**Five-finger robot hand on a stand**

**Who needs it and why**
- Robotics labs and integrators want a right hand of human size for ordinary tools and objects. It must work on an arm, and on a desk for teaching and demonstration.
- We expect to sell 2,000 a year.

**What it must do**
- The user commands each of the four fingers alone, and the thumb's swing and bend separately.
- Press with 33 N at each fingertip and 28 N at the thumb's tip.
- Carry 30 kg hanging on the four folded fingers, with the hand pointing down.
- Keep its grip when the supply is cut.
- Close fully in 1.5 s without load.

**Size and mass**
- Hand 370 g, and 885 g with its stand.
- At most 210 mm tall on the stand, fingers straight.
- Palm at most 85 mm wide. Fingers at most 15 mm wide, pads included; the thumb may be thicker.
- Stand at most 130 mm square.

**What it connects to**
- Arm or stand: four M3 screws on a 20 mm square.
- One XT30 2+2 plug brings 24 V DC and CAN. Everything else the hand needs is on its own side of the wrist.
- 34 W with all five digits pressing at full force.

**Environment**
- Dry indoor rooms, up to 35 °C. No washing, no outdoor use.

**Service**
- A technician can change one finger or the thumb without replacing the hand.

**Cost**
- Parts and assembly at or below 600 dollars at the yearly volume.

**Open**
- Materials, processes and suppliers are the designer's choice.

---

**What the forces ask of the joints**

A finger gets one command, so its two joints have to move together. The middle joint curls about 0.74 degrees for each degree at the knuckle when the finger is straight. The tip force then acts through both joints: 33 N x (64 + 0.74 x 31 mm) = 2.9 N m at the knuckle. Slightly bent, the finger needs about 4% more. The thumb is worst when closed, where its tip curls 2.6 times as fast as its root: 28 N x (68 + 2.6 x 34 mm) = 4.4 N m.

The hanging load gives each finger 75 N. At the middle joint, 37 mm out, that is 2.8 N m, just under the grip. The hold must also survive a power cut.

**Six drives for eleven joints**

One motor per joint would mean eleven drives. A drive is 48 mm long and 23.5 mm deep. The finger could be stretched to take one and still stay under 210 mm, but five more drives at an estimated 30 g each add 150 g to a hand that may weigh 370 g. So there are six drives, and rigid links move the other five joints. Each finger has a crossed four-bar: a 36.5 mm link runs from a pin in the knuckle housing to the tip segment.

The finger drives stand side by side in the palm, each 12 mm wide and 17 to 18 mm from centre to centre at the knuckles, with frame posts between them. The thumb's swing drive lies across the palm. Its bend drive rides inside the thumb.

**Holding without power**

A spur train alone would need three more 27:12 stages in place of the worm, and a brake in every drive. Two more give only 5.3 mN m x 147 x 2.25² x 0.95⁸ = 2.6 N m. A single-start worm on a 22-tooth wheel gives the ratio and the hold at 8.5 mm centres. Its lead angle is 4.8 degrees. With a friction of 0.08 the mesh just locks: 0.08 / cos 25° = 0.088 against tan 4.8° = 0.084. The worm's thrust faces add friction to that.

The price is efficiency, about 23% for the whole drive.

**Motor and gears inside 12 mm**

The motor is a bought 12 x 15 mm coreless type, 24 V and 14 ohm. It is as wide as the drive, so it lies in windows in the case's sides. Six spur stages of module 0.3 bring 147:1, and the worm makes it 3,242:1.

| Axis | Needed | Available at 0.95 A |
|---|---|---|
| Knuckle | 2.9 N m | 5.3 mN m x 3,242 x 0.23 = 4.0 N m |
| Thumb root | 4.4 N m | 5.3 mN m x 4,531 x 0.23 = 5.5 N m |
| Thumb swing, 28 N at about 90 mm | 2.5 N m | 4.0 N m |

The thumb root's gears differ only in the first stage, 25:7 in place of 23:9. Current limits cap the joints at 3.4 N m, and 4.85 N m at the thumb root. The motor bears only 0.24 A continuously, so full force lasts while the grip tightens. Then the worm holds it.

**The wheel's teeth**

At the 3.4 N m cap the tooth force is 3.4 / 0.00552 = 616 N. Over 4 mm of face, with a form factor of 0.15 for 25° flanks, the root sees 616 / (3.14 x 0.5 x 4 x 0.15) = 650 MPa. Phosphor bronze yields at about 350 MPa. Giving the wheel all 3 mm between the drive's width and the 15 mm limit still leaves 370 MPa. The wheels are therefore case-hardened 16MnCr5, like the worms. Brass plate on the wheels and phosphate on the worms guard the flanks while each pair runs in.

**The thumb's hinge**

If the swing stalls with the thumb bent, the tip is 28 mm from the axis and 65 mm above the wheel. The force is 3.4 / 0.028 = 121 N, and the tilt 121 N x 65 mm = 7.9 N m. The swing housing's two bushes are 8 mm apart between centres, so each lug takes about 1,000 N from the tilt. The upper lug is 3.25 mm thick and has a longer bush. The lower one has only 2.25 mm, and the stress round both bores is still to be worked out; if it is too high, the lugs must be thicker and the yoke's gap wider.

The yoke between swing and root has an upper arm only 1.55 mm thick. It takes 121 N x 72 mm / 13.7 mm = 640 N on 1.25 mm of full bore. That is 640 / (3 x 1.25) = 171 MPa, above the 160 MPa at which cast aluminium yields. The yoke is investment-cast 42CrMo4, with both wheel seats milled.

**Frame, skin and stand**

A die-cast A380 frame carries the five drives in the palm, and the thumb through its swing drive, so the skin can be thin. The palm's PC-ABS shells have 1.3 mm walls, and ribs in the front shell lead grip pressure to the drives and the frame. Silicone pads cover the palm, the finger segments and the tips.

The wrist flange is a turned aluminium disc of 36 mm. The stand is a milled aluminium plate, 128 x 128 x 9 mm and 390 g. One of 118 x 118 x 14 mm would weigh 514 g, and put hand and stand 63 g over the limit. With the hand on it, a push of about 2.8 N at the fingertips tips the stand (0.82 x 9.81 x 64 / 184), so it needs screwing down for gripping work. On an undrilled desk, edge clamps are to do that; they have yet to be designed.

**Processes at 2,000 hands**

The cost aim decides the housings. A hand needs six motor cases and six gear housings, 24,000 castings a year. Milling them whole would take machine time on every wall, while die casting leaves only decks with their studs and bosses, bores and threads to cut. All six drives share motor case, worm and most gears, so tooling is shared too.

- Shells, covers and end caps are injection moulded, with draft along the pull.
- Gears are hobbed from turned blanks and case-hardened.
- The fingers' first segments are milled from 7075-T6, at a higher cost than casting. Their necks are estimated at about 160 MPa at the 3.4 N m cap, and at about 130 MPa under the 30 kg. Cast A380 yields at 160 MPa, too near for a hanging load; 7075-T6 yields at about 500 MPa.
- Finger links are pressed and sintered flat, then reamed.
- Bushes are turned from phosphor bronze.
- Motors, pins, screws, thrust washers, magnets and the power socket are bought.

**Boards and leads**

Each drive has a small board with motor bridge, controller and a Hall sensor under a magnet on the worm shaft. A four-wire lead goes to the main board behind the frame, which carries the XT30 socket. Only the thumb's bend lead crosses moving joints. It loops over the swing axis and is tied on both sides.

**Assembly and service**

Each drive is built into its housing and closed by four long screws. Fingers are pinned to their drives on the bench, then fixed to the frame by two M2 screws from behind. The yoke is pinned to the swing drive and passed through the palm shell before the frame goes in. Thumb, main board and outer shells follow.

With the back shell off, a finger comes out by two screws and one plug. The thumb is meant to come off by a shaft held with two rings, after its shells, link screw and lead. Without power, a screwdriver in the worm shaft's slot opens a finger, if turned slowly against the shorted motor.

**Check against the brief**

| Target | Verdict |
|---|---|
| 33 N and 28 N at the tips | Missed with all four straight fingers pressing: two corners of the frame are estimated over yield. The torque is there if worm friction stays at or below 0.11, which is to be tested |
| 30 kg on folded fingers | To be tested with milled first segments; 2.8 N m per knuckle |
| Grip kept without power | To be tested, also under vibration; the mesh's own margin is thin, and any creep is a failure. As a slip could drop 30 kg, each driver board is to short its motor by a switch that closes without supply, so that a slipping finger opens slowly instead of letting go |
| Close in 1.5 s | Met: 90° at 73°/s, 1.2 s |
| Separate commands | Met: six |
| Hand 370 g | Missed: estimated 434 g. I know no cheap cure for the 64 g, nor for what the frame's stronger corners will add: does the buyer accept both? |
| With stand 885 g | Not shown yet: 434 + 390 = 824 g, but the other 61 g must cover both the error in the hand's estimate and a heavier frame. To be weighed with the new frame |
| 210 mm tall | Met: 184 mm |
| Palm 85 mm, fingers 15 mm | Met: 76.4 and 13.2 mm |
| Stand 130 mm | Met: 128 mm |
| M3 square, XT30 2+2, 24 V, CAN | Met: four M3 threads on a 20 mm square in the flange, and one socket for power and CAN. All boards sit in the hand |
| 34 W with five digits pressing | Met, provided the worms hold. Tightening all five at once would take (4 x 0.71² + 0.75²) x 14 = 36 W in the windings, and the boards' own use comes on top. So the main board tightens at most two digits at once, (0.71² + 0.75²) x 14 = 15 W, or 21 W with windings at 125 °C, and then the next. That leaves 13 W for seven boards of under 1 W each. Six motors starting together can still draw 5.7 A for a moment |
| 35 °C rooms | To be tested; the driver boards may run too hot, and would then need a heat path to their motor cases |
| Finger and thumb exchange | Met for a finger; to be tested for the thumb, whose wheel is bonded into the yoke |
| 600 dollars | Not costed; shared drives, die casting and moulding serve it, but 8,000 milled finger segments a year work against it |

Weak spots, all still open:

- The thumb wheel's flanks have almost no reserve at peak load, and its roots see 930 MPa at 4.85 N m. Both need a full strength calculation; if it fails, the wheel must be wider than 4.5 mm.
- Two inside corners of the frame are estimated at 170 to 200 MPa, over yield, with all four straight fingers pressing. They need more section and larger radii, to be worked out, at some added mass.
- Two M1.6 threads in each housing pass 0.3 mm from the gear room. If they strip or break through in trial castings, their screws must move outward, as the gears leave no room for more metal inside.
- Worm backlash of 0.05 mm lets a fingertip move 0.05 / 5.5 x 87 = 0.8 mm. The buyer has to say whether that suits the work.

The frame's stronger corners, the edge clamps and the driver boards' shorting switch aren't in the model below yet. They, the open sums and tests, the costing and the buyer's answers all come before release.

design.py (build123d, millimetres) builds the pieces and their assembly, and ends with product, the parts list, where each made piece names the folder of its shop programs. Its other words: bodies: what moves as one, the first standing still; joins: how the copies of a body hold; joints: a tree, each at 0 in the pose drawn; stops: copies that meet at the end of a range; loops: pins that close a linkage; couples: gears, screws, belts and cables; order: each copy with the way it comes from, and how far; show: about six seconds of the product at work; carries: the load of its use; yearly: how many are made in a year; spec: the ratings, loads, sizes and flows of such a product; drives: what moves each axis; tools: tool points with their payload; harnesses: wires and cables with their ends, holds and runs, cut to length; tolerances: datums, sizes and fits that matter, by piece. Part 1 of 3:

FILE: design.py
"""Five-finger robot hand with six worm-geared servo modules and eleven joints, on its display plate."""

import math
from bisect import bisect
from collections import namedtuple
from functools import cache
from itertools import accumulate

from build123d import *


Bore = namedtuple("Bore", "at along d depth kind lead", defaults=("drill", 0))  # kind: drill, ream, tap or face; lead: chamfer at the mouth
RIGHT, LEFT, BACK, FRONT, UP, DOWN = (1, 0, 0), (-1, 0, 0), (0, 1, 0), (0, -1, 0), (0, 0, 1), (0, 0, -1)
SIDES = (-1, 1)
PITCH = {1.6: 0.35, 2: 0.4, 3: 0.5, 6: 0.5}
DRAFT = 0.6  # degrees, on castings and small mouldings
SLOPE = math.tan(math.radians(DRAFT))
TIGHT, TIGHT_STEEL, SLIP, PLAY = 0.02, 0.015, 0.02, 0.03  # on the diameter: a press fit, one of steel in steel, a slip fit and a running fit

# ---- Stand and wrist. Hand frame: z up from the flange's face, x toward the thumb, the palm faces -y.
STAND_SIDE, STAND_T, STAND_R, STAND_CHAMFER = 128, 9, 10, 1.2
STAND_CORNER_HOLE, STAND_CORNER_AT, STAND_SIDE_HOLE, STAND_SIDE_AT = 3, 46, 4.5, 48
MOUNT_SQUARE, SCREW_GRIP, M3_CLEAR, M3_SINK = 20, 3, 3.4, 6
FLANGE_D, FLANGE_T, FLANGE_BORE, FLANGE_CHAMFER = 36, 6, 12, 0.4
FOOT_SCREWS = [(-11.5, 0), (11.5, 0), (0, -11.5)]

# ---- Axes. Knuckle x, y, z, the finger's fan, and how far it is bent.
FINGERS = {"index": (24.2, -2.4, 96.7, 3, 0), "middle": (6.3, -0.4, 100.7, 0, 0),
           "ring": (-11.4, -1.0, 96.7, -3, 88), "little": (-28.3, -2.4, 90.6, -5, 88)}
KNUCKLE_RANGE, SWING_RANGE, ROOT_RANGE = 90, 88, 30
SWING_X, SWING_Y, SWING_Z = 21.5, -7.5, 30.7  # middle of the swing wheel
SWING_START, SWING_POSE = 29, 16  # the open thumb stands 29 degrees before the palm's plane
ROOT = (21, 24.6)  # thumb root: out from the swing axis, and height
ROOT_START, ROOT_POSE = 27, 27  # the open thumb rises by 27 degrees
THUMB_ANCHOR = (6.7, 32.9)  # link pin in the yoke, measured like ROOT
THUMB_PIVOT, THUMB_LINK_PIN = (43.5, 3.8), (38.8, -1.8)  # from the root: along the thumb, toward its pad
ANCHOR, PIVOT, LINK_PIN = (3.1, 8.1), (5.2, 36.5), (-1.3, 44.3)  # finger four-bar from the knuckle: back, up
SHAFT_D, PIN_D, ANCHOR_SCREW_D = 3, 2, 2.5
BUSH_WALL, BUSH_LEAD, JOINT_BUSH_L, PIVOT_BUSH_L = 0.5, 0.1, 2.8, 1.8
BUSH_RIM, BUSH_FLANGE, SIDE_PLAY = 0.4, 0.3, 0.15  # the flanges are the joints' thrust faces
BUSH_PLAY = {SHAFT_D: 0.06, PIN_D: 0.05}  # pressing takes 0.012 of it, and the pin's oversize up to 0.015
ROOT_SHAFT_L, CLIP_AT, CLIP_T, CLIP_BORE, CLIP_D = 17, 7, 0.6, 2.3, 6  # the thumb's hinge pin and its rings DIN 6799 2.3

# ---- Servo module. Module frame: origin on the knuckle, x along it, y to the back, z up.
HALF, MODULE_FRONT, MODULE_BACK, MODULE_R = 6, -9.3, 14.2, 1.2
CHEEK_TOP, DECK_Z, SEAM_Z, END_Z = 10, -18.7, -29.6, -38.2
DECK_STOCK = 0.3  # the decks of housing and motor case are milled
CAST_DECK_Z = DECK_Z - DECK_STOCK
TONGUE_HALF, SLOT_HALF, CHEEK_CHAMFER, CHEEK_BACK_R = 3.85, 2.35, 0.5, 4.6
CHEEK = [(-10, -6.7), (-4, -0.9, 6), (-4, CHEEK_TOP - 0.1, 4.6), (ANCHOR[0], CHEEK_TOP), (MODULE_BACK + 0.05, CHEEK_TOP - 0.12, 7), (MODULE_BACK + 0.05, CAST_DECK_Z)]
FORK_HALF = TONGUE_HALF + BUSH_FLANGE + SIDE_PLAY
WHEEL_MODULE, WHEEL_TEETH, WHEEL_W, HELIX, WORM_ANGLE = 0.5, 22, 4.5, 4.8, 25
WHEEL_R, WHEEL_BEVEL, WHEEL_ROOM_R, WHEEL_FLAT, WHEEL_FRONT = 6.1, 0.15, 6.3, 3.9, 4.2
THROAT_R, THROAT_W, HOB_OVERSIZE, HOB_TOOTH, HOB_ADDENDUM = 3, 3, 0.2, 0.78, 0.6  # the hob's full-round tip gives the roots their radius
WHEEL_PINS, WHEEL_PIN_D = [(-2.55, 2.3), (2.55, 2.3)], 1.5
WORM_Y, WORM_L, WORM_HUB_D, WORM_HUB_L, WORM_BACKLASH, END_PLAY = 8.5, 5.5, 4.6, 0.3, 0.05, 0.02
WHEEL_PITCH_D = WHEEL_MODULE * WHEEL_TEETH / math.cos(math.radians(HELIX))
THROAT_D = WHEEL_PITCH_D + 2 * WHEEL_MODULE
WORM_PITCH_D, WORM_LEAD = 2 * WORM_Y - WHEEL_PITCH_D, math.pi * WHEEL_PITCH_D / WHEEL_TEETH
WORM_D, WORM_ROOT_D = WORM_PITCH_D + 2 * WHEEL_MODULE, WORM_PITCH_D - 2.5 * WHEEL_MODULE
WORM_ROOT_W = WORM_LEAD - HOB_TOOTH + WORM_BACKLASH - 2.5 * WHEEL_MODULE * math.tan(math.radians(WORM_ANGLE))
HOB_R = (WORM_PITCH_D + HOB_OVERSIZE) / 2
THRUST_D, THRUST_T, BEARING_D, BEARING_FLANGE, GREASE_GROOVE = 6, 0.4, 4.5, 0.5, (0.8, 0.15)  # the groove's cutter and depth
LOWER_BEARING, UPPER_BEARING, JOURNAL_PLAY, KERF_W, KERF_DEPTH = (3.5, 5), (2.5, 3.2), 0.045, 0.8, 0.6  # bore, length
SEAT_FRONT, WALL_TOP, WALL_FRONT, FORK_FLOOR = 5.2, 6.7, 4.5, -4.5  # the two walls that carry the worm
WALL_RAMP = [(WALL_FRONT, 5.9), (5.6, WALL_TOP - 0.09)]  # clears a finger's link, and is the closed thumb's stop
SEAT_Z = WORM_L / 2 + THRUST_T + BEARING_FLANGE
GEAR_MODULE, PINION_TEETH, GEAR_TEETH, GEAR_SHIFT, GEAR_BACKLASH = 0.3, 12, 27, 0.3, 0.025
INPUT_TEETH, THUMB_INPUT_TEETH, INPUT_SHIFT = (9, 23), (7, 25), 0.45  # the first stage: pinion, gear
GEAR_W, WIDE_W, OUTPUT_W, GEAR_GAP, GEAR_HUB, GEAR_FLOAT = 0.8, 1.8, 3.7, 0.25, 0.1, 0.1  # each stack floats so far each way
GEAR_Z = DECK_Z + GEAR_FLOAT + GEAR_HUB
GEAR_PIN_D, GEAR_PIN_L, SPLINE_D, GEAR_HUB_D, TAIL_BOSS_D, TAIL_HOLE_D = 2, 13, 3.7, 3, 3.6, 2.3
STAGE_WIDTHS = [GEAR_W] * 4 + [WIDE_W, OUTPUT_W]
STAGE_Z = list(accumulate((width + GEAR_GAP for width in STAGE_WIDTHS[:-1]), initial=GEAR_Z))
CLUSTERS, OUTPUT_Z = len(STAGE_WIDTHS) - 1, STAGE_Z[-1]
GEAR_PIN_Y = WORM_Y - GEAR_MODULE * (PINION_TEETH + GEAR_TEETH) / 2
MOTOR_Y = GEAR_PIN_Y - GEAR_MODULE * sum(INPUT_TEETH) / 2
GEAR_ROOM_HALF, GEAR_ROOM_FRONT, GEAR_ROOM_TOP = 4.55, -5.2, -8.25
TAIL_BOSS_Z, PIN_BOSS_Z = STAGE_Z[1] - GEAR_HUB - GEAR_FLOAT, OUTPUT_Z + OUTPUT_W + GEAR_FLOAT
SPIGOT_Y, SPIGOT_D, SPIGOT_PLAY = -7.25, 2, 0.1  # the gear pin centres the case, and the spigot only keeps it from turning
CASE_STUDS = [(SPIGOT_Y, SPIGOT_D - SPIGOT_PLAY, TAIL_BOSS_Z + DECK_STOCK), (WORM_Y, TAIL_BOSS_D, TAIL_BOSS_Z)]  # the spigot, and the boss under the tail's clusters: y, diameter, top
MOTOR_D, MOTOR_L, MOTOR_BOSS_D, MOTOR_TAG_X, MOTOR_WIRE_Z = 12, 15, 5, 2.4, -35.6  # as thick as the module, it lies in the side windows
MOTOR_VOLTS, MOTOR_OHMS, MOTOR_AMPS, MOTOR_PEAK_AMPS = 24, 14, 0.24, 0.95
CASE_WALL, DECK_T, CAP_FLOOR = 1.05, 1.2, 1
VENT_W, VENT_END = 6.6, -35.1
PLUG_Z, PLUG_WINDOW = -28.1, (6, 5.4)
CASE_SCREWS = [(x, y) for x in (-4.2, 4.2) for y in (-7.58, 12.3)]
CASE_SCREW_Z, HEAD_ROOM = -36.1, 1.7
MAGNET_D, MAGNET_T, MAGNET_Z = 4, 1.5, -21.6
DRIVER_W, DRIVER_L, DRIVER_T, DRIVER_Y, DRIVER_Z = 9.6, 17, 0.8, 5.4, -28.55
FINGER_SCREW_X, FINGER_SCREW_Z, FINGER_SEAT = 4.1, -6.7, (-14, -2.8)
SWING_SCREWS, SWING_PINS, SWING_PIN_L = [(-5.5, -7.2), (0.8, 2.5), (12, -6)], [(-7, -11.8), (4.5, -6)], 6  # y, z
SWING_LUG_R, SWING_WINDOW = 3.7, (-1, 11.3, -14, -8.4, 2.5)
SWING_LUG_FLARE, SWING_BUSH_L = SWING_START, 3.8  # the lugs flare as far as the open yoke lets them, and the upper one has a longer bush
LOWER_LUG, UPPER_LUG = (WHEEL_W / 2 + 0.1 + length - BUSH_FLANGE for length in (JOINT_BUSH_L, SWING_BUSH_L))  # from the wheel's middle; the bushes' ends centre the wheel
STOP_HALF, STOP_INNER, STOP_OUTER = 1.7, 4.3, 6.6  # the nose that the yoke's horns meet, and its reach from the swing axis

# ---- Finger, in the module frame with the finger straight
PROXIMAL_FRONT, PROXIMAL_BACK, PROXIMAL_COLLAR, SHOULDER_Z = -4.4, 10.4, 11, 10.05
CHANNEL_FLOOR, CHANNEL_BACK, WEB_TOP, COVER_END = -2.5, 9.2, 26, 35.7
NECK_WEB, NECK_BACK, NECK_R, NECK_TOP = 0.7, 1.95, 2.1, 13.5  # the tongue's neck is solid up to the link's eye, and hollowed round the anchor pin
PROXIMAL_FORK = [(-5, 21), (2.5, 40.6, 3.9), (9.1, 40.6, 3.8), (9.1, COVER_END)]
COLLAR_ROUND = [(-0.1, 0.65), (0.3, 0.3), (0.75, 0.09), (1.3, 0)]  # the collar's lower edge: height, inset
COVER_SEAM = [(7.2, 9), (7.2, 14.5, 2), (4.9, 17.5, 3), (4.9, 28.5, 3), (8.6, 32.5), (8.6, COVER_END)]
PAD_SIDE = [(-6, 13.1), (1.2, 17.2, 1.5), (1.2, 30.3, 1.5), (-1.2, 30.4), (-6, 30.5)]
PAD_SEAT_HALF, PAD_SEAT_FRONT, PAD_HALF, PAD_FRONT = 5.4, -3.7, 6.6, -5.1
RIB_DEPTH, PAD_RIM = 0.35, 0.9
PROXIMAL_RIBS, TIP_RIBS, THUMB_RIBS = (17.7, 1.05, 10, (-28, 0)), (17.2, 1.23, 17, (-15, 25)), (24.3, 1.7, 13, (-8, 10))  # first, pitch, count, fan
LINK_W, LINK_SLOT_HALF, LINK_EYE_R, LINK_BAR = 3.7, 2, 2, (0.7, 2.9)
LINK_L = math.dist(ANCHOR, LINK_PIN)
# Tip segments. Origin on the pivot, x along the pad's seam, z to the back. Rows: x, half width, pad side, back, fullness, widest line.
TIP_LEAN, TIP_DOME, TIP_SEAM, TIP_WALL, TIP_LUG_R = 17.7, 6.5, -2.3, 1.4, 3.4
NAIL_FALL = 0.35  # the back runs on sloping over the dome, and loses so much of its height
TIP_ROWS = [(-4, 6, -6.6, 4.2, (3.4, 3.6), TIP_SEAM), (4, 6, -6.8, 5.5, (3.4, 3.6), TIP_SEAM), (11, 6, -6.7, 6.7, (3.4, 3.6), TIP_SEAM),
            (17, 6, -6.5, 7.1, (3.3, 3), TIP_SEAM), (22, 6, -7.1, 6, (3.2, 2.7), TIP_SEAM), (28, 6.1, -7.6, 3.9, (3, 2.5), TIP_SEAM),
            (40.1, 6, -7.5, 2.1, (2.6, 2.4), TIP_SEAM)]
TIP_SIDE = [(12, -7.4), (7.6, -5.5, 2), (1.4, -4.1, 4), (-TIP_LUG_R - 0.3, -2.2, 3), (-2.6, 2.6, 2), (-0.9, 3.4), (-0.8, 9), (43, 9), (43, -9), (12, -9)]
TIP_PAD_SIDE = [(13.4, -9), (16.6, -2.6, 2), (43, -2.6), (43, -9)]
TIP_SHOULDER = [(9.4, -8), (1.4, 8)]
TIP_POCKET, POCKET_LEAN, PAD_KEY = (17.6, 30), 35, (2.2, 2.4)  # the pad fills a pocket, from x to x, and a hole in each of its leaning ends: diameter, depth
THUMB_TIP_LEAN, THUMB_TIP_DOME, THUMB_TIP_WALL, THUMB_LUG_HALF, THUMB_TIP_HALF = 11.3, 7.5, 1.6, 5.85, 8.8
THUMB_FORK_HALF = THUMB_LUG_HALF + BUSH_FLANGE + SIDE_PLAY
THUMB_TIP_ROWS = [(-8, 8.8, -7, 12, (4, 3.6), 6), (3, 8.8, -6.5, 11.7, (4, 3.6), 4), (9, 8.8, -6.1, 10.9, (3.6, 3.2), 2.5),
                  (19, 8.6, -5.9, 9.1, (3.2, 2.7), 0), (31, 8.2, -7.6, 6.4, (3, 2.4), 0), (47.6, 7.4, -6.9, 4.3, (2.8, 2.3), 0)]
THUMB_TIP_SIDE = [(2.4, -9), (3.3, -4.1), (-4.2, -4.1, 3), (-7, 8.2, 2.6), (3, 8.6, 6), (8.8, 6.4, 0.8), (9.2, 14), (50, 14), (50, -9)]
THUMB_PAD_SIDE = [(19, -9), (24, -0.3, 4), (50, -0.3), (50, -9)]
THUMB_POCKET = (26.4, 38.5)
THUMB_TIP_PARTING = [(-90, 5.2), (-6, 5.2), (3, 3.7), (9, 2.2), (19, -0.15), (90, -0.15)]
THUMB_CHEEK = [(8.1, (-9, 3.9), (5, 1.9)), (8.85, (-9, 5.3), (11, 1.6))]  # sunk beside the rib that runs forward from the link's boss: half width, and its edge

# ---- Thumb. Origin on the root, x along the bend module, y toward the pad, z across.
THUMB_WALL, THUMB_FLAT_HALF, THUMB_RIM_R = 1.2, 9, 0.9
THUMB_ROWS = [(-11, -4.2, 20.4, 12, 2.8), (-3, -8.7, 20.5, 12, 3.1), (5, -10.8, 20.6, 12, 3.9),
              (15, -11.1, 20.2, 12, 4.4), (27, -11.4, 16.9, 12, 4.2), (39, -11.4, 16.4, 12, 4.2)]  # x, y0, y1, half width, fullness
THUMB_SIDE = [(-9.8, 3, 6), (-6.2, -3.6, 4), (-6.2, -13), (35.5, -13), (36.7, -9.6, 2), (32.4, -4, 6), (33, 6.6, 8), (27, 17.5), (26, 23), (12.4, 23), (4.6, 14.2, 2)]
THUMB_CREASE = [(2, -16), (4, -4.4), (6.1, 2.2), (14, 9.4), (24, 14.5), (36, 19)]  # foot of the swell on each flank
THUMB_CROWN = [(15.5, -16), (15.8, -7.5), (17.5, -0.7), (23.5, 6.6), (29.5, 11.5), (38, 16.5)]  # its top
THUMB_SWELL = [(-0.12, 0), (0.15, 1.35), (0.55, 2.5), (1.2, 3.15)]  # its round: the way from foot to top, and the rise
THUMB_SIDE_SCREW, THUMB_JOIN_SCREW, THUMB_JOIN_SEAT = (11.5, -6.6), (14.5, 17.9), 4.4
TIE_LUG, TIE_HOLE_D = (2.2, 15.5, -10), 2  # on the bend module's back, for the lead's tie
THUMB_ARM, THUMB_EAR, THUMB_ARM_T, THUMB_EAR_R, THUMB_EAR_T = 6.25, 9, 1.25, 3.3, 3  # the link's inner half widths at its two ends
YOKE_TOP, YOKE_BOTTOM, YOKE_KEEL, YOKE_HALF = 38.5, 22.3, 18, 4
YOKE_GAP = tuple(SWING_Z + s * (lug + BUSH_FLANGE + 0.1) for s, lug in zip(SIDES, (LOWER_LUG, UPPER_LUG)))  # from the lower arm to the upper
YOKE_SLOT_W, YOKE_STOCK = 4.76, 0.4  # gap and slot are milled, with the seats of both wheels

# ---- Palm. Rows: z, left, right, front, back, fullness.
PALM_ROWS = [(-6, -20, 20, -20, 20, 2), (6.4, -20, 20, -20, 20, 2), (9, -21.2, 21.3, -20, 20, 2), (12.4, -24.8, 25.5, -19.8, 20, 2.1),
             (18.4, -29.3, 30.8, -19.3, 20, 2.4), (27.4, -33.4, 34.5, -18, 19.8, 3), (38, -36.4, 36.5, -16.3, 19.5, 3.9),
             (50, -38.3, 37.4, -14.8, 19.2, 5), (61, -39, 37.4, -14.4, 19, 6), (70, -38.6, 36.8, -14.4, 18.9, 6.8),
             (80, -37.8, 35.5, -14.4, 18.7, 7), (90, -36.8, 33.9, -14.4, 18.5, 7), (104, -35.4, 32, -14.4, 18.2, 7)]
PALM_WALL, PALM_EDGE_R, WRIST_Z, WRIST_CHAMFER, SHELL_GAP = 1.3, 1.7, 2.6, 1.4, 0.03
PALM_ARCH = [(-44, 71.8), (-29.3, 81), (-18, 87.2), (-6.8, 90.8), (8.3, 92.6), (21.4, 91), (42, 84.6)]  # the top edge: x, z
PALM_RISE = [(-22, -0.6), (0, 1.8), (22, 8)]  # how it climbs toward the back: y, lift
RECESS = [(8.1, 52, 5), (7.3, 16.3, 4), (19.5, 14.4, 4), (48, 26), (48, 55.6)]
RECESS_Y, RECESS_TILT, RECESS_FLARE, RECESS_R = -5.3, 6, 17, 1.6
PALM_PAD = [(-33.4, 62), (-30.5, 73.5), (-20, 80), (-5, 84.5), (10, 85.7), (22, 84), (29.5, 80), (32, 70), (31, 62), (24, 59.8), (14, 58.6),
            (6.5, 56), (3.3, 49), (2.8, 38), (0.5, 28), (-5.5, 20.5), (-13.5, 18.3), (-22, 22.5), (-28.5, 33), (-32.3, 48)]
PALM_PAD_SINK, PALM_PAD_PROUD, PALM_RIB_PITCH, PALM_GROOVE_W, PALM_PAD_MARGIN = 0.2, 0.8, 2.4, 1.1, 1.8
BACK_PATCH, BACK_RIBS = (12, 66, 40), (2.4, 1.2, 7)  # middle x, z and width; pitch, width and count of its ribs
BACK_PANEL = [(44, 53.3), (35.5, 53.4, 4), (30, 56.3, 6), (-12, 56.3, 6), (-12, 83, 6), (20, 83, 10), (31, 77.1, 8), (44, 77)]
PANEL_LINE_W, PANEL_LINE_DEPTH, BACK_EDGE_R = 0.5, 0.2, 0.9
SHELL_RIB_T, MODULE_RIB_X, SPINE_RIB, CROSS_RIB, RIB_GAP = 0.95, 3.6, (-19, 22, 52), (-36, 7.5, 46.5), 0.15  # the palm bears on modules and spine
FRONT_TABS, BACK_TABS, TAB_W, TAB_L = [(-1, 55), (-1, 70), (1, 63), (1, 79)], [(-1, 36), (-1, 63), (1, 71)], 2, 1.8  # side, z: they lock the seam
PALM_STUDS = [(-26.2, 66), (-2, 78), (23, 72), (-8, 52), (-26, 50), (-11, 27)]  # hold the pad in the shell
PALM_STUD = [(0, -1.5), (1.25, -1.5), (1.25, 0.1), (1.6, 0.1), (1.6, 0.4), (1.1, 0.95), (0, 0.95)]  # its barb is pulled through the wall
RECESS_SCREW, PALM_SCREWS = (29.5, 44), [(-28.5, 43), (-24.6, 28.5)]
BACK_SCREWS = [(-19, 73), (14.8, 79), (-7, 9.6), (7, 9.6)]

# ---- Frame and main board
PLATE_Y, PLATE_T, FRAME_BACK, POST_RIDGE, FOOT_T, PILLAR_Y = SWING_Y + WORM_Y + HALF, 2.2, 16.4, 11.5, 5.5, -2.2
POST_FRONTS = [(2.5, 7.5), (3.5, 8), (-4, 8)]  # at the root and at the top
FRAME_EDGE = [(-31.6, 38, 8), (-25.6, 22, 6), (-14.6, 7), (14.6, 7), (27, 20.5, 4), (32, 33, 8), (32, 48, 8)]
FRAME_SPINE = [(-12, 5), (-22.6, 5), (-22.6, 17), (-20.1, 40), (-20.6, 51.6), (-18.7, 52.2), (-19.7, 64), (-16.2, 64), (-15.7, 55), (-17.3, 46),
               (-17.2, 11.45, 2.5), (-12, 11.45)]
FRAME_STAY = [(12, 8), (15.8, 8), (25.4, 17.8), (25.4, 19.8), (21.8, 19.8), (16.9, 12.5), (12, 12.5)]
FRAME_FLARE = [(FLANGE_T, 18.3, 17.9), (7.8, 18.55, 17.95), (9.5, 19.6, 18), (12.4, 22.7, 18.15), (18, 29, 18.6)]  # the foot fills the wrist: z, half axes
FRAME_DOUBLER, DOUBLER_T = [(-13.6, 8), (13.6, 8), (24.6, 19.6), (29.6, 33), (27, 55), (14, 58), (-17, 57), (-19.4, 51.6), (-24.6, 50), (-24.6, 22.6), (-20, 15.6)], 1.5
SHELF_UNDERSIDE = [(-31, 49.8), (-19, 50.4), (-13, 52.5), (-1.5, 52.5), (3, 57.3), (10, 57.3), (14, 53), (18, 53), (21, 56.2), (28.2, 56)]
SPINE_FRONT, STAY_DEPTH, SHELF_DEPTH, FOOT_FRONT = -9.5, 12, 12, -14.6
SPINE_SIDE = [(12, 0), (SPINE_FRONT, 0), (SPINE_FRONT, 53, 5), (-3.6, 63.6), (12, 63.6)]
BOARD_Y, BOARD_T = 11.2, 1.2
BOARD_EDGE = [(-13, 13.5, 1), (13, 13.5, 1), (25, 24, 3), (28, 36, 3), (28, 50, 1), (-29, 50, 1), (-29, 36, 3), (-24, 24, 3)]
BOARD_SCREWS = [(-23.5, 35), (23, 37.5), (-14.5, 20)]
SOCKET_AT, SOCKET_SIZE = (0, 19), (15.6, 5.6, 7.6)  # XT30 2+2
LEAD_SOCKETS = {"index": (22, 46.5), "middle": (6.3, 46.5), "ring": (-9.3, 46.5), "little": (-24.4, 46.5), "thumb root": (-1.5, 37), "thumb swing": (-16.7, 37)}
LEAD_NOTCH_W, TIE_ROOM = 6.4, (2.5, 11.5, 44, 52.6, 2)
FRAME_WINDOWS = [(-8.4, 6.6, 16.4, 21.6, 2.5), (-7, 11.5, 27, 35, 3.5), (-16.8, 16, 38.5, 47, 3), (3.5, 10.5, 49, 51.6, 1)]  # for the socket's pins, the thumb's leads, and their tie


# ======== Sketches and bodies that several pieces use


def outline(points, plane=Plane.XY):
    """A face on the plane with corners (a, b) or (a, b, radius)."""
    if sum(p[0] * q[1] - q[0] * p[1] for p, q in zip(points, [*points[1:], points[0]])) < 0:
        points = points[::-1]
    corners, stops, edges = [Vector(*p[:2]) for p in points], [], []
    for k, (point, here) in enumerate(zip(points, corners)):
        if len(point) == 2:
            stops.append((here, here))
            continue
        u, v = (corners[k - 1] - here).normalized(), (corners[(k + 1) % len(corners)] - here).normalized()
        half = math.acos(u.dot(v)) / 2
        stops.append((here + u * (point[2] / math.tan(half)), here + v * (point[2] / math.tan(half))))
        edges.append(Edge.make_three_point_arc(stops[-1][0], here + (u + v).normalized() * (point[2] / math.sin(half) - point[2]), stops[-1][1]))
    edges += [Edge.make_line(a[1], b[0]) for a, b in zip(stops, [*stops[1:], stops[0]]) if (a[1] - b[0]).length > 1e-6]
    face = Face(Wire(edges))
    return plane * (face if face.normal_at().Z > 0 else -face)


def slab(points, half, plane=Plane.YZ):
    """An outline drawn out to both sides of its plane."""
    return Solid.extrude(outline(points, plane.offset(-half)), plane.z_dir * 2 * half)


def mirrored(points):
    """A whole outline from its right half."""
    return [*points, *((-p[0], *p[1:]) for p in reversed(points))]


def wedge(half, at, a, b, slope=SLOPE):
    """Right half of a strip from a to b, which is `half` wide at `at` and grows by the slope."""
    return [(half + (a - at) * slope, a), (half + (b - at) * slope, b)]


def ridged(half, at, a, b, radius_a=0, radius_b=0):
    """A section from a to b that is widest at the parting line."""
    return mirrored([(half - (at - a) * SLOPE, a, radius_a)[:3 if radius_a else 2], (half, at), (half - (b - at) * SLOPE, b, radius_b)[:3 if radius_b else 2]])


def rect(a0, a1, b0, b1, radius=0):
    return [(a, b, radius)[:3 if radius else 2] for a, b in ((a0, b0), (a1, b0), (a1, b1), (a0, b1))]


def drawn(points, plane, depth, draft=DRAFT):
    """An outline drawn out along its plane's normal (or against it), narrowing by the draft."""
    face = outline(points, plane)
    return Solid.extrude_taper(face if depth > 0 else -face, plane.z_dir * depth, draft)


def peg(at, along, d, length, draft=0.0):
    """A round pin that narrows by the draft."""
    plane = Plane(at, z_dir=along)
    if draft:
        return Solid.make_cone(d / 2, max(d / 2 - length * math.tan(math.radians(draft)), 0), length, plane)
    return Solid.make_cylinder(d / 2, length, plane)


def ring(inner, outer, z0, z1):
    return Solid.revolve(outline(rect(inner / 2, outer / 2, z0, z1), Plane.XZ), 360, Axis.Z)


def level(z):
    return Plane.XY.offset(z)


def depth_plane(y):
    """The x-z plane at y; its normal points to the front."""
    return Plane.XZ.offset(-y)


def drill_size(bore):
    """Diameter and full depth of the drill that goes ahead of a tap or reamer."""
    if bore.kind == "tap":
        return bore.d - PITCH[bore.d], bore.depth + 2 * PITCH[bore.d]
    return round(bore.d - 0.2, 1) if bore.kind == "ream" else bore.d, bore.depth


def bored(bores):
    """What drills, reamers, taps and countersinks take out."""
    cuts = []
    for bore in bores:
        d, depth = drill_size(bore)
        rim = [(0, -0.3), (bore.d / 2 + bore.lead + 0.3 * bool(bore.lead), -0.3), (bore.d / 2, bore.lead or 0.1), (bore.d / 2, bore.depth),
               (d / 2, bore.depth), (d / 2, depth), (0, depth + 0.3 * d * (bore.kind != "face"))]
        cuts.append(Plane(bore.at, z_dir=bore.along) * Solid.revolve(outline(list(dict.fromkeys(rim)), Plane.XZ), 360, Axis.Z))
    return cuts


def bush_seats(middle, along, half, d):
    """One reamed bore for the two bushes of a pin, with a lead-in at each mouth."""
    seat, way = d + 2 * BUSH_WALL - TIGHT, Vector(along)
    return [Bore(tuple(Vector(middle) - way * half), along, seat, 2 * half + 0.6, "ream", 0.2),
            Bore(tuple(Vector(middle) + way * half), tuple(-way), round(seat - 0.2, 1), 0.6, lead=0.3)]


def section(x, y0, y1, z0, z1, n, mid, slope, side, knots):
    """The outline across X at x: y0 to y1 wide at height mid, z0 to z1 high. n: 2 an ellipse, 6 nearly square; (above, below)."""
    y, half, edges = (y0 + y1) / 2, (y1 - y0) / 2, []
    for high, power in zip((z1 - mid, z0 - mid), n):
        lean = min(slope * abs(high), 0.6 * half)
        turns = [k * math.pi / 400 for k in range(401)]
        rise = [abs(math.sin(t)) ** (2 / power) if 0 < k < 400 else 0 for k, t in enumerate(turns)]
        fine = [(x, y + (half - lean * r) * math.copysign(abs(round(math.cos(t), 12)) ** (2 / power), math.cos(t)), mid + high * r) for t, r in zip(turns, rise)]
        run = [0, *accumulate(math.dist(a, b) for a, b in zip(fine, fine[1:]))]
        spots = [(bisect(run, s := run[-1] * k / knots) - 1, s) for k in range(1, knots)]
        inner = [tuple(a + (b - a) * (s - run[i]) / (run[i + 1] - run[i]) for a, b in zip(fine[i], fine[i + 1])) for i, s in spots]
        ways = [Vector(0, -lean, way * high).normalized() * (run[-1] / knots) for way in (1, -1)]
        edges.append(Edge.make_spline([Vector(p) for p in (fine[0], *inner, fine[-1])], ways, parameters=list(range(knots + 1)), scale=False))
    return Wire([edges[side < 0], Edge.make_line((x, y0, mid), (x, y1, mid))] if side else edges)


def even(rows, count):
    """Rows at even steps, on curves that pass through the given ones and never overshoot them."""
    flat = [(*r[:5], *r[5], r[6]) for r in rows]
    steps = [math.hypot(b[0] - a[0], max(abs(v - u) for u, v in zip(a[1:5], b[1:5]))) for a, b in zip(flat, flat[1:])]
    rates = [[(v - u) / h for u, v in zip(a, b)] for a, b, h in zip(flat, flat[1:], steps)]
    slopes = [rates[0], *([2 * p * q / (p + q) if p * q > 0 else 0 for p, q in zip(a, b)] for a, b in zip(rates, rates[1:])), rates[-1]]
    out = []
    for i in range(count):
        s, k = i * sum(steps) / (count - 1), 0
        while k < len(steps) - 1 and s > steps[k]:
            s, k = s - steps[k], k + 1
        t, h = s / steps[k], steps[k]
        r = [(1 + 2 * t) * (1 - t) ** 2 * a + t * (1 - t) ** 2 * h * p + t * t * (3 - 2 * t) * b + t * t * (t - 1) * h * q
             for a, b, p, q in zip(flat[k], flat[k + 1], slopes[k], slopes[k + 1])]
        out.append((*r[:5], (r[5], r[6]), r[7]))
    return out


def body(rows, wall=0.0, dome=0, side=0, count=20, knots=12, at=Plane.XY):
    """A smooth solid along X through rows (x, y0, y1, z0, z1, n, mid), which may end in a dome. With wall: the body that lies
    so far inside it. side 1: only what lies above the widest line, and 1 mm more."""
    def rate(k, i):
        a, b = rows[max(k - 1, 0)], rows[min(k + 1, len(rows) - 1)]
        return (b[i] - a[i]) / (b[0] - a[0])

    rows = [(r[0], *(r[i] + wall * math.hypot(1, rate(k, i)) * (1 if i % 2 else -1) for i in range(1, 5)), *r[5:]) for k, r in enumerate(rows)]
    rows[0] = (rows[0][0] - bool(wall), *rows[0][1:])
    if dome:
        x, y0, y1, z0, z1, n, mid = rows.pop()
        for f in (1, 0.99, 0.97, 0.93, 0.87, 0.8, 0.7, 0.6, 0.5, 0.4, 0.3, 0.2, 0.12):
            t = math.sqrt(1 - f * f)
            rows.append((x - dome + (dome - wall) * t, y0 * f, y1 * f, mid + (z0 - mid) * f, mid + (z1 - mid) * f * (1 - NAIL_FALL * t), n, mid))
    rows = [(*r[:6], r[6] - side) for r in even(rows, count)]
    steep = [min(math.hypot(1, max(abs(rate(k, 1)), abs(rate(k, 2)))), 4) for k in range(count)]
    return Solid.make_loft([at * section(*r, math.tan(math.radians(1.2)) * s, side, knots) for r, s in zip(rows, steep)])


@cache
def tip_body(thumb, wall=0.0, side=0):
    rows, dome = (THUMB_TIP_ROWS, THUMB_TIP_DOME) if thumb else (TIP_ROWS, TIP_DOME)
    return body([(x, -half, half, *rest) for x, half, *rest in rows], wall, dome, side, count=26)


@cache
def thumb_body(wall=0.0):
    return body([(x, y0, y1, -half, half, (n, n), 0) for x, y0, y1, half, n in THUMB_ROWS], wall, count=8, knots=14)


@cache
def palm_body(wall=0.0):
    return body([(*row[:5], (row[5], row[5]), 0) for row in PALM_ROWS], wall, count=32, knots=20, at=Plane((0, 0, 0), UP, BACK))


def tooth_half(r, module, teeth, shift, backlash, angle=20, helix=0.0):
    """Half the degrees that an involute tooth spans at radius r."""
    pitch_r = module * teeth / 2 / math.cos(math.radians(helix))
    pressure = math.atan(math.tan(math.radians(angle)) / math.cos(math.radians(helix)))
    roll = math.acos(min(pitch_r * math.cos(pressure) / r, 1))
    return math.degrees((math.pi / 2 + 2 * shift * math.tan(math.radians(angle))) / teeth - backlash / 2 / pitch_r + math.tan(pressure) - pressure - math.tan(roll) + roll)


def gear_face(module, teeth, shift, backlash=GEAR_BACKLASH, tip_d=0.0, root_gap=0.0):
    """Spur teeth of 20 degrees, the first on +X; with tip_d they are cut down to it."""
    root_r, tip_r = module * (teeth / 2 - 1.25 + shift) + root_gap, tip_d / 2 or module * (teeth / 2 + 1 + shift)
    start = max(module * teeth / 2 * math.cos(math.radians(20)), root_r)

    def flank(k, way, r):
        return Vector(r, 0).rotate(Axis.Z, 360 * k / teeth + way * tooth_half(r, module, teeth, shift, backlash))

    edges = []
    for k in range(teeth):
        for way in SIDES:
            edges.append(Edge.make_three_point_arc(*(flank(k, way, r) for r in (start, (start + tip_r) / 2, tip_r))))
            if root_r < start:
                edges.append(Edge.make_line(flank(k, way, root_r), flank(k, way, start)))
        edges.append(Edge.make_three_point_arc(flank(k, -1, tip_r), flank(k, 0, tip_r), flank(k, 1, tip_r)))
        edges.append(Edge.make_three_point_arc(flank(k, 1, root_r), flank(k + 0.5, 0, root_r), flank(k + 1, -1, root_r)))
    return Face(Wire(edges))


def turned(point, degrees):
    a = math.radians(degrees)
    return point[0] * math.cos(a) - point[1] * math.sin(a), point[0] * math.sin(a) + point[1] * math.cos(a)


def less(p, q):
    return p[0] - q[0], p[1] - q[1]


def heading(p, q):
    return math.degrees(math.atan2(q[1] - p[1], q[0] - p[0]))


def four_bar(anchor, pivot, pin, bend):
    """For a crossed four-bar whose first segment is bent: how far the tip curls, and where the link starts and points, seen from that segment."""
    arm, link, start = math.dist(pivot, pin), math.dist(anchor, pin), turned(anchor, -bend)
    span = math.dist(start, pivot)
    way = math.copysign(1, math.sin(math.radians(heading(pivot, pin) - heading(pivot, anchor))))
    toward = heading(pivot, start) + way * math.degrees(math.acos((span**2 + arm**2 - link**2) / (2 * span * arm)))
    return (toward - heading(pivot, pin) + 180) % 360 - 180, start, heading(start, less(pivot, turned((-arm, 0), toward)))


TIP_LINK_PIN = turned(less(LINK_PIN, PIVOT), -TIP_LEAN)[::-1]  # x, z in the tip segment
THUMB_TIP_LINK_PIN = turned(less(THUMB_LINK_PIN, THUMB_PIVOT), THUMB_TIP_LEAN + 90)[::-1]
THUMB_LINK_START = turned(less(THUMB_ANCHOR, ROOT), -ROOT_START)
KNUCKLES = [Pos(x, y, z) * Rot(0, fan, 0) for x, y, z, fan, _ in FINGERS.values()]
SWING_MODULE = Location(Plane((SWING_X, SWING_Y + WORM_Y, SWING_Z - WORM_Y), BACK, RIGHT))


# ======== Servo modules

# One jig cuts them all: a single reamed bore for both of the worm's bearings, and the holes of gear pin and spigot, which locate the motor case
CORE_BORES = [Bore((0, WORM_Y, GEAR_ROOM_TOP), UP, BEARING_D - TIGHT, WALL_TOP - GEAR_ROOM_TOP + 0.8, "ream"),
              Bore((0, GEAR_PIN_Y, PIN_BOSS_Z), UP, GEAR_PIN_D - TIGHT, DECK_Z - DECK_T + GEAR_PIN_L + 0.1 - PIN_BOSS_Z, "ream", 0.1),
              Bore((0, SPIGOT_Y, DECK_Z), UP, SPIGOT_D, 2, "ream", 0.2),
              *(Bore((x, y, DECK_Z), UP, 1.6, 3.2, "tap") for x, y in CASE_SCREWS)]
# The anchor pin has too little metal over it for a press: it slips in, and retaining compound holds it
KNUCKLE_BORES = [*CORE_BORES, Bore((HALF, 0, 0), LEFT, SHAFT_D - TIGHT, 2 * HALF + 1, "ream", 0.2), Bore((HALF, *ANCHOR), LEFT, PIN_D + PLAY, 2 * HALF + 1, "ream", 0.1),
                 *(Bore((s * FINGER_SCREW_X, MODULE_BACK, FINGER_SCREW_Z), FRONT, 2, 4.4, "tap") for s in SIDES)]
ROOT_BOSS_HALF = YOKE_HALF + SIDE_PLAY + JOINT_BUSH_L - BUSH_FLANGE
THUMB_HOUSING_BORES = [*CORE_BORES, *bush_seats((0, 0, 0), LEFT, ROOT_BOSS_HALF, SHAFT_D), Bore((TIE_LUG[0] + 1, *TIE_LUG[1:]), LEFT, TIE_HOLE_D, 2.4),
                       *(Bore((s * HALF, THUMB_SIDE_SCREW[1], -THUMB_SIDE_SCREW[0]), (-s, 0, 0), 1.6, 3.7, "tap") for s in SIDES)]
SWING_BORES = [*CORE_BORES, *bush_seats((-WORM_Y, WORM_Y + (UPPER_LUG - LOWER_LUG) / 2, 0), FRONT, (UPPER_LUG + LOWER_LUG) / 2, SHAFT_D),
               *(Bore((HALF, y, z), LEFT, 2, 4.4, "tap") for y, z in SWING_SCREWS),
               *(Bore((HALF, y, z), LEFT, PIN_D, SWING_PIN_L / 2, lead=0.2) for y, z in SWING_PINS)]
# The worm shaft's tail passes freely: its two bronze bearings alone guide it
CASE_BORES = [Bore((0, MOTOR_Y, DECK_Z), DOWN, MOTOR_BOSS_D + SLIP, DECK_T + 0.6, "ream"),
              Bore((0, GEAR_PIN_Y, DECK_Z), DOWN, GEAR_PIN_D + SLIP / 2, DECK_T + 0.6, "ream", 0.15),
              Bore((0, WORM_Y, TAIL_BOSS_Z), DOWN, TAIL_HOLE_D, DECK_T + 1.6)]
HOUSING_PARTING = ANCHOR[0]


@cache
def gear_room():
    """The spur train's room and the worm shaft's passage, cored from the motor's side"""
    with BuildPart() as room:
        add(drawn(rect(-GEAR_ROOM_HALF, GEAR_ROOM_HALF, GEAR_ROOM_FRONT, WORM_Y + GEAR_ROOM_HALF, GEAR_ROOM_HALF - 0.02), level(CAST_DECK_Z), GEAR_ROOM_TOP - CAST_DECK_Z))
        add(peg((0, WORM_Y, GEAR_ROOM_TOP - 0.5), UP, 4, 0.6 - SEAT_Z - GEAR_ROOM_TOP, 2))
        add(peg((0, GEAR_PIN_Y, PIN_BOSS_Z - DECK_STOCK), UP, SPLINE_D, 1, -3), mode=Mode.SUBTRACT)
    return room.part


def deck_stock():
    """What the mill takes off a housing's deck and off the boss over the gear pin's clusters."""
    return [slab(rect(-20, 20, -20, 20), 1, level(DECK_Z - 1)), peg((0, GEAR_PIN_Y, PIN_BOSS_Z), DOWN, SPLINE_D + 1, 1)]


def wheel_room(centre=0.0):
    """The outline that clears a worm wheel, open on the side away from its worm."""
    r = WHEEL_ROOM_R
    return [(centre - 11, -r - 0.2), (centre + r, -r, r - 0.05), (centre + r, r, r - 0.05), (centre - 11, r + 0.2)]

@cache
def fork_room():
    """The room between the cheeks, with the wheel's trough and the worm's pocket, whose two seats are cast without draft."""
    back, front = WORM_Y + 3.8, MODULE_FRONT - 1
    with BuildPart() as room:
        add(slab([(front, FORK_FLOOR - 0.2), (WALL_FRONT, FORK_FLOOR), (SEAT_FRONT, -SEAT_Z), (back + 1, -SEAT_Z),
                  (back + 1, SEAT_Z + END_PLAY), (SEAT_FRONT, SEAT_Z + END_PLAY), (WALL_FRONT, -FORK_FLOOR),
                  *WALL_RAMP, (back + 1, WALL_TOP + 0.05), (back + 1, CHEEK_TOP + 1), (front, CHEEK_TOP + 1)], HALF))
        add(slab(mirrored([(FORK_HALF - front * SLOPE, front), (FORK_HALF - back * SLOPE, back, 3.8)]), 12, Plane.XY), mode=Mode.INTERSECT)
        add(slab(wheel_room(), HALF) & slab(mirrored(wedge(SLOT_HALF + 0.3, 0, -12, 7, -SLOPE)), 8, Plane.XY))
        add(slab(rect(WORM_Y, MODULE_BACK + 0.5, WALL_TOP + 0.06, CHEEK_TOP + 1), 2.9))
    return room.part


def side_bevels(profile, stretch):
    """What a chamfer takes off both sides of a module-wide piece along its profile, within the stretch."""
    rim = outline(profile, Plane.YZ.offset(HALF - CHEEK_CHAMFER - 0.2)).outer_wire().offset_2d(0.2, Kind.INTERSECTION)
    plate = Solid.extrude(Face(rim), (2, 0, 0)).translate((-1, 0, 0))
    bevel = slab(stretch, 0.7, Plane.YZ.offset(HALF + 0.1)) - plate.chamfer(1, None, plate.faces().sort_by(Axis.X)[-1].edges())
    return [bevel, bevel.mirror(Plane.YZ)]


@cache
def knuckle_housing_casting():
    with BuildPart() as housing:
        extrude(outline(ridged(HALF, HOUSING_PARTING, MODULE_FRONT, MODULE_BACK, MODULE_R, MODULE_R), level(CAST_DECK_Z - 0.2)), CHEEK_TOP - DECK_Z + 1)
        # Rounded cheeks with chamfered edges, and the groove across the front. The groove across the back would cut the screws' threads
        add(slab([(-10, CAST_DECK_Z), (-10, -11), (-7.3, -10.9), (-7.3, -9.2), (-10, -9.1), *CHEEK], HALF + 1), mode=Mode.INTERSECT)
        add(side_bevels([(-10, CAST_DECK_Z), *CHEEK], rect(-9.6, 12, -6.4, 12)), mode=Mode.SUBTRACT)
        # The back follows the worm
        rounded = slab(mirrored([(HALF + 0.2, 7), (HALF - 0.75, MODULE_BACK + 0.1, CHEEK_BACK_R)]), 13, Plane.XY)
        add(slab([(8, FINGER_SEAT[1] + 0.3), (15, FINGER_SEAT[1] + 0.1), (15, 12), (8, 12)], 8) - rounded, mode=Mode.SUBTRACT)
        add([fork_room(), gear_room()], mode=Mode.SUBTRACT)
    return housing.part


def make_knuckle_housing():
    with BuildPart() as housing:
        add(knuckle_housing_casting())
        add([*deck_stock(), *bored(KNUCKLE_BORES)], mode=Mode.SUBTRACT)
    return housing.part


@cache
def thumb_housing_casting():
    """Like the knuckle's, cut short over the worm so that it clears the yoke"""
    with BuildPart() as housing:
        extrude(outline(ridged(HALF, HOUSING_PARTING, MODULE_FRONT, MODULE_BACK, MODULE_R, MODULE_R), level(CAST_DECK_Z - 0.2)), CHEEK_TOP - DECK_Z)
        add(slab([(-10, CAST_DECK_Z), (-10, -6.7), (-4, -0.9, 4), (-4, WALL_RAMP[0][1] - 0.1, 4.6), *WALL_RAMP,
                  (12.5, WALL_TOP - 0.18), (14.6, 2), (14.6, CAST_DECK_Z)], HALF + 1), mode=Mode.INTERSECT)
        x, _, z = TIE_LUG
        add(drawn(rect(x - 0.8, x + 0.8, z - 2.2, z + 2.2, 0.4), depth_plane(MODULE_BACK - 0.2), -3.6))
        bosses = slab([(-3.2, -3.2, 3.1), (HOUSING_PARTING, -3.3), (HOUSING_PARTING, 3.3), (-3.2, 3.2, 3.1)], HALF + 1)  # the seats of the bushes' flanges
        add(bosses & slab(mirrored(wedge(ROOT_BOSS_HALF, 0, -4, 4)), 4, Plane.XY))
        add([fork_room(), gear_room()], mode=Mode.SUBTRACT)
    return housing.part


def make_thumb_housing():
    with BuildPart() as housing:
        add(thumb_housing_casting())
        add([*deck_stock(), *bored(THUMB_HOUSING_BORES)], mode=Mode.SUBTRACT)
    return housing.part


@cache
def swing_housing_casting():
    """Its wheel lies at the side, between two flared lugs; the upper one bears most of a bent thumb's leverage, and is the thicker.
    The flat face at +x seats on the frame, where two pins take the thumb's twist."""
    seat, mouth = Plane.YZ.offset(HALF), Plane.YZ.offset(-WORM_Y - SWING_LUG_R - 0.5)
    lower, upper = WORM_Y - LOWER_LUG, WORM_Y + UPPER_LUG
    apex = -WORM_Y - SWING_LUG_R / math.sin(math.radians(SWING_LUG_FLARE))
    foot = (1 - HALF - apex) * math.tan(math.radians(SWING_LUG_FLARE))
    with BuildPart() as housing:
        add(drawn([(MODULE_FRONT - 0.06, DECK_Z - 1), (MODULE_FRONT - 0.06, -5, 1.5), (-2, -5, 1), (-2, WALL_TOP, 2.5),
                   (upper + 0.3, WALL_TOP, 1), (upper + 0.3, -6.5), (MODULE_BACK + 0.1, -8.5), (MODULE_BACK + 0.1, DECK_Z - 1)], seat, -2 * HALF))
        split(bisect_by=level(CAST_DECK_Z))
        add(peg((HALF, *SWING_SCREWS[-1]), LEFT, 4.5, 7, DRAFT))
        add(drawn(rect(-3, lower - 0.1, -STOP_OUTER - 0.4, WALL_TOP + 1), Plane.YZ.offset(-1.5), -6, -DRAFT), mode=Mode.SUBTRACT)  # room for the yoke's lower arm
        lugs = slab([(1 - HALF, -foot), (apex, 0, SWING_LUG_R), (1 - HALF, foot)], 15, Plane.XZ)
        add(lugs & slab([(-4, lower - 0.05), (-13, lower + 0.05), (-13, upper - 0.05), (-4, upper + 0.05)], WALL_TOP, Plane.XY))
        add(drawn(rect(-0.6, lower + 0.2, -STOP_HALF, STOP_HALF), Plane.YZ.offset(-1.3), STOP_INNER - WORM_Y + 1.3))  # the stop of both ends of the swing
        loft([outline(rect(WORM_Y - half, WORM_Y + half, -SEAT_Z - flare, SEAT_Z + END_PLAY + flare, 0.6), Plane.YZ.offset(x))
              for x, half, flare in ((-3.8, 3.68, 0), (2.6, 3.75, 0), (7, 3.8, 0.1))], ruled=True, mode=Mode.SUBTRACT)  # the worm's pocket; its seats have no draft
        add(drawn(rect(WORM_Y - 2.6, WORM_Y + 2.6, -8, 8), mouth, 11) & slab(wheel_room(-WORM_Y), 15, Plane.XZ), mode=Mode.SUBTRACT)
        add([gear_room(), drawn(rect(*SWING_WINDOW), Plane.YZ.offset(-3.35), -3, -3)], mode=Mode.SUBTRACT)  # the gears show through a window
    return housing.part


def make_swing_housing():
    with BuildPart() as housing:
        add(swing_housing_casting())
        add([*deck_stock(), *bored(SWING_BORES)], mode=Mode.SUBTRACT)
    return housing.part


def motor_room(end):
    return peg((0, MOTOR_Y, end), UP if end < SEAM_Z else DOWN, MOTOR_D + 0.1, abs(end - SEAM_Z) + 0.1, -DRAFT)


def case_tub(end, floor, vent_end):
    """A tub from the seam to `end`, with a window on each side of the motor and guides for the driver board."""
    way, depth, wall = math.copysign(1, end - SEAM_Z), abs(end - SEAM_Z), CASE_WALL
    with BuildPart() as tub:
        add(drawn(rect(-HALF, HALF, MODULE_FRONT, MODULE_BACK, MODULE_R), level(SEAM_Z), way * depth))
        add(drawn(rect(wall - HALF, HALF - wall, MODULE_FRONT + wall, MODULE_BACK - wall, 0.6), level(SEAM_Z), way * (depth - floor)), mode=Mode.SUBTRACT)
        for s in SIDES:
            for y in (DRIVER_Y - 1.05, DRIVER_Y + DRIVER_T + 0.05):
                add(drawn(rect(s * 4.35, s * 5.5, y, y + 1), level(end - way * (floor - 0.1)), -way * 2.1))
        add(slab([(MOTOR_Y - VENT_W / 2 - 0.15, SEAM_Z - way), (MOTOR_Y - VENT_W / 2, vent_end), (MOTOR_Y + VENT_W / 2, vent_end),
                  (MOTOR_Y + VENT_W / 2 + 0.15, SEAM_Z - way)], HALF + 1), mode=Mode.SUBTRACT)
        add(motor_room(vent_end), mode=Mode.SUBTRACT)
    return tub.part


@cache
def motor_case_casting():
    """Its deck closes the gear room, holds the gear pin, centres the motor and leads its heat to the housing."""
    with BuildPart() as case:
        add(case_tub(DECK_Z + DECK_STOCK, DECK_T + DECK_STOCK, DECK_Z - DECK_T))
        add([peg((0, y, DECK_Z), UP, d + 2 * DECK_STOCK, TAIL_BOSS_Z + DECK_STOCK - DECK_Z, 3) for y, d, _ in CASE_STUDS])
        add(slab(mirrored([(PLUG_WINDOW[0] / 2 + 0.1, SEAM_Z - 1), (PLUG_WINDOW[0] / 2, SEAM_Z + PLUG_WINDOW[1], 0.5)]), 1.5, depth_plane(MODULE_BACK)), mode=Mode.SUBTRACT)
        add([peg((x, y, SEAM_Z), UP, 1.95, DECK_Z - SEAM_Z + 0.5, DRAFT) for x, y in CASE_SCREWS], mode=Mode.SUBTRACT)
    return case.part


def make_motor_case():
    with BuildPart() as case:
        add(motor_case_casting())
        split(bisect_by=level(DECK_Z), keep=Keep.BOTTOM)
        add([peg((0, y, DECK_Z), UP, d, top - DECK_Z) for y, d, top in CASE_STUDS])
        add(bored(CASE_BORES), mode=Mode.SUBTRACT)
    return case.part


@cache
def cap_tub():
    """The module's end, with a notch for a screw head in each corner."""
    middle, wall = (MODULE_FRONT + MODULE_BACK) / 2, CASE_WALL
    with BuildPart() as cap:
        add(case_tub(END_Z, CAP_FLOOR, VENT_END))
        for x, y in CASE_SCREWS:
            sx, sy, inner = math.copysign(1, x), math.copysign(1, y - middle), HEAD_ROOM
            add(drawn(rect(x - sx * (inner + wall), x + sx * 1.3, y - sy * (inner + wall), y + sy * 1.3, 0.9), level(END_Z + 0.5), CASE_SCREW_Z + 1 - END_Z - 0.5))
            add(drawn(rect(x - sx * inner, x + sx * 4, y - sy * inner, y + sy * 4, 1.6), level(END_Z - 0.1), CASE_SCREW_Z - END_Z + 0.1), mode=Mode.SUBTRACT)
            add(peg((x, y, SEAM_Z), DOWN, 1.95, SEAM_Z - CASE_SCREW_Z + 0.1, DRAFT), mode=Mode.SUBTRACT)
    return cap.part


def make_end_cap():
    with BuildPart() as cap:
        add(cap_tub())
    return cap.part


def make_worm():
    """Single start, right-handed; its lead angle under 5 degrees holds the grip without power. A hard thrust washer is bonded to each hub,
    and the upper one's grade sets the end play"""
    half, flank = WORM_L / 2, math.tan(math.radians(WORM_ANGLE))
    top_w = WORM_ROOT_W / 2 + flank * (WORM_D / 2 + 0.2 - WORM_ROOT_D / 2)
    groove = outline([(WORM_ROOT_D / 2, -WORM_ROOT_W / 2), (WORM_D / 2 + 0.2, -top_w), (WORM_D / 2 + 0.2, top_w), (WORM_ROOT_D / 2, WORM_ROOT_W / 2)], Plane.XZ)
    turn = Solid.sweep(groove, Wire([Edge.make_helix(WORM_LEAD, WORM_LEAD, WORM_PITCH_D / 2)]), is_frenet=True)
    with BuildPart() as worm:
        Cylinder(WORM_D / 2, WORM_L - 2 * WORM_HUB_L, rotation=(0, 0, 90))
        for k in range(-3, 3):
            add(Pos(0, 0, k * WORM_LEAD) * turn, mode=Mode.SUBTRACT)
        Cylinder(WORM_HUB_D / 2, WORM_L)
        add(bored([Bore((0, 0, -half), UP, SHAFT_D, WORM_L + 1, "ream", 0.1)]), mode=Mode.SUBTRACT)
    return worm.part


# From z on, diameter: tail, output gear's seat, lower journal, worm's seat, upper journal
WORM_SHAFT_STEPS = [(MAGNET_Z, GEAR_PIN_D), (OUTPUT_Z, SHAFT_D + TIGHT_STEEL), (OUTPUT_Z + OUTPUT_W, LOWER_BEARING[0] - JOURNAL_PLAY),
                    (-WORM_L / 2 - THRUST_T, SHAFT_D + TIGHT_STEEL), (WORM_L / 2 + 0.2, UPPER_BEARING[0] - JOURNAL_PLAY)]
WORM_SHAFT_TOP, SHAFT_LEAD = WALL_TOP - 0.2, 0.15


def make_worm_shaft():
    """Worm and output gear are pressed up to the shoulders of its lower journal. Two clusters run free on its tail, and the magnet
    sits at the tip. Without power, a screwdriver in the slot opens a finger, and the swing once the back shell is off;
    the thumb's tip is freed by its two link screws"""
    (z0, r0), (z1, r1), (z2, r2), (z3, r3), (z4, r4) = ((z, d / 2) for z, d in WORM_SHAFT_STEPS)
    top, lead = WORM_SHAFT_TOP, SHAFT_LEAD
    with BuildPart() as shaft:
        revolve(outline([(0, z0), (r0 - lead, z0), (r0, z0 + lead), (r0, z1), (r1 - lead, z1), (r1, z1 + lead), (r1, z2), (r2, z2), (r2, z3), (r3, z3),
                         (r3, z4 - r3 + r4), (r4, z4), (r4, top - KERF_DEPTH), (r4 - lead, top), (0, top)], Plane.XZ), Axis.Z)
        with Locations((0, 0, top)):
            Box(2 * SHAFT_D, KERF_W, 2 * KERF_DEPTH, mode=Mode.SUBTRACT)
    return shaft.part


def hobbed_gap(z):
    """The gap on +X that a hob of the worm's shape, with a rounded tip, generates in a wheel at height z."""
    angle, twist = math.radians(WORM_ANGLE), HOB_R * WORM_LEAD / math.pi / WORM_PITCH_D
    tip_r = (HOB_TOOTH / 2 - HOB_ADDENDUM * math.tan(angle)) / math.tan(math.pi / 4 - angle / 2)
    tip, flank_end = (math.sqrt((HOB_R + HOB_ADDENDUM - less_by) ** 2 - z**2) for less_by in (0, tip_r * (1 - math.sin(angle))))

    def touch(reach, side):
        r, height = math.hypot(reach, z), HOB_R - reach
        along = side * (HOB_TOOTH / 2 - (r - HOB_R) * math.tan(angle)) + twist * math.atan2(z, reach)
        rolled = -height / (side * math.tan(angle) * reach / r + twist * z / r**2) if side else 0
        return Vector(*turned((WHEEL_PITCH_D / 2 + height, rolled), math.degrees(2 * (along - rolled) / WHEEL_PITCH_D)), z)

    a, b = (Edge.make_spline([touch(flank_end + (HOB_R - 0.8 - flank_end) * k / 4, s) for k in range(5)], parameters=list(range(5))) for s in SIDES)
    return Wire([a, Edge.make_line(a @ 1, b @ 1), b, Edge.make_three_point_arc(b @ 0, touch(tip, 0), a @ 0)])


@cache
def toothed_wheel():
    """Hobbed by radial infeed: over the throat's width the flanks touch the worm along a line. Toward the faces they are eased, which draws the grease in."""
    throat, out = [hobbed_gap(THROAT_W * k / 6) for k in range(-3, 4)], WHEEL_W / 2 + 0.01
    twist = math.degrees(out * math.tan(math.radians(HELIX)) * 2 / WHEEL_PITCH_D)
    ends = [Solid.make_loft([gap, Pos(0, 0, s * out) * Rot(0, 0, s * twist) * throat[3]], True) for gap, s in zip(throat[::6], SIDES)]
    cut = Solid.make_loft(throat).fuse(*ends)
    with BuildPart() as wheel:
        Cylinder(WHEEL_R, WHEEL_W)
        chamfer(wheel.edges().filter_by(GeomType.CIRCLE), WHEEL_BEVEL)
        Torus(THROAT_D / 2 + THROAT_R, THROAT_R, mode=Mode.SUBTRACT)
        add([Rot(0, 0, k * 360 / WHEEL_TEETH) * cut for k in range(WHEEL_TEETH)], mode=Mode.SUBTRACT)
        split(bisect_by=depth_plane(WHEEL_FLAT))
    return wheel.part


WHEEL_BORE = SHAFT_D + 2 * BUSH_WALL - TIGHT / 2


def make_worm_wheel():
    """A finger's wheel. The tongue's bushes centre it, and two pins carry its torque."""
    with BuildPart() as wheel:
        add(toothed_wheel())
        split(bisect_by=Plane.YZ.offset(-WHEEL_FRONT))
        add(bored([Bore((0, 0, WHEEL_W / 2), DOWN, WHEEL_BORE, WHEEL_W + 1, "ream")]), mode=Mode.SUBTRACT)
        chamfer(wheel.edges().filter_by(GeomType.CIRCLE).sort_by(SortBy.RADIUS)[:2], SHAFT_LEAD)
        with Locations(*WHEEL_PINS):
            Hole(WHEEL_PIN_D / 2)
    return wheel.part


def make_thumb_wheel():
    """It slips on its shaft. Its flat carries the torque to a milled seat in the steel yoke, bedded in retaining compound so that it has no play."""
    with BuildPart() as wheel:
        add(toothed_wheel())
        add(bored([Bore((0, 0, WHEEL_W / 2), DOWN, SHAFT_D + SLIP, WHEEL_W + 1, "ream", SHAFT_LEAD)]), mode=Mode.SUBTRACT)
    return wheel.part


def spline_face():
    """The hole that takes a pinion's cut-down teeth, tight on their tips."""
    return gear_face(GEAR_MODULE, PINION_TEETH, GEAR_SHIFT, 0, SPLINE_D - TIGHT, 0.05)
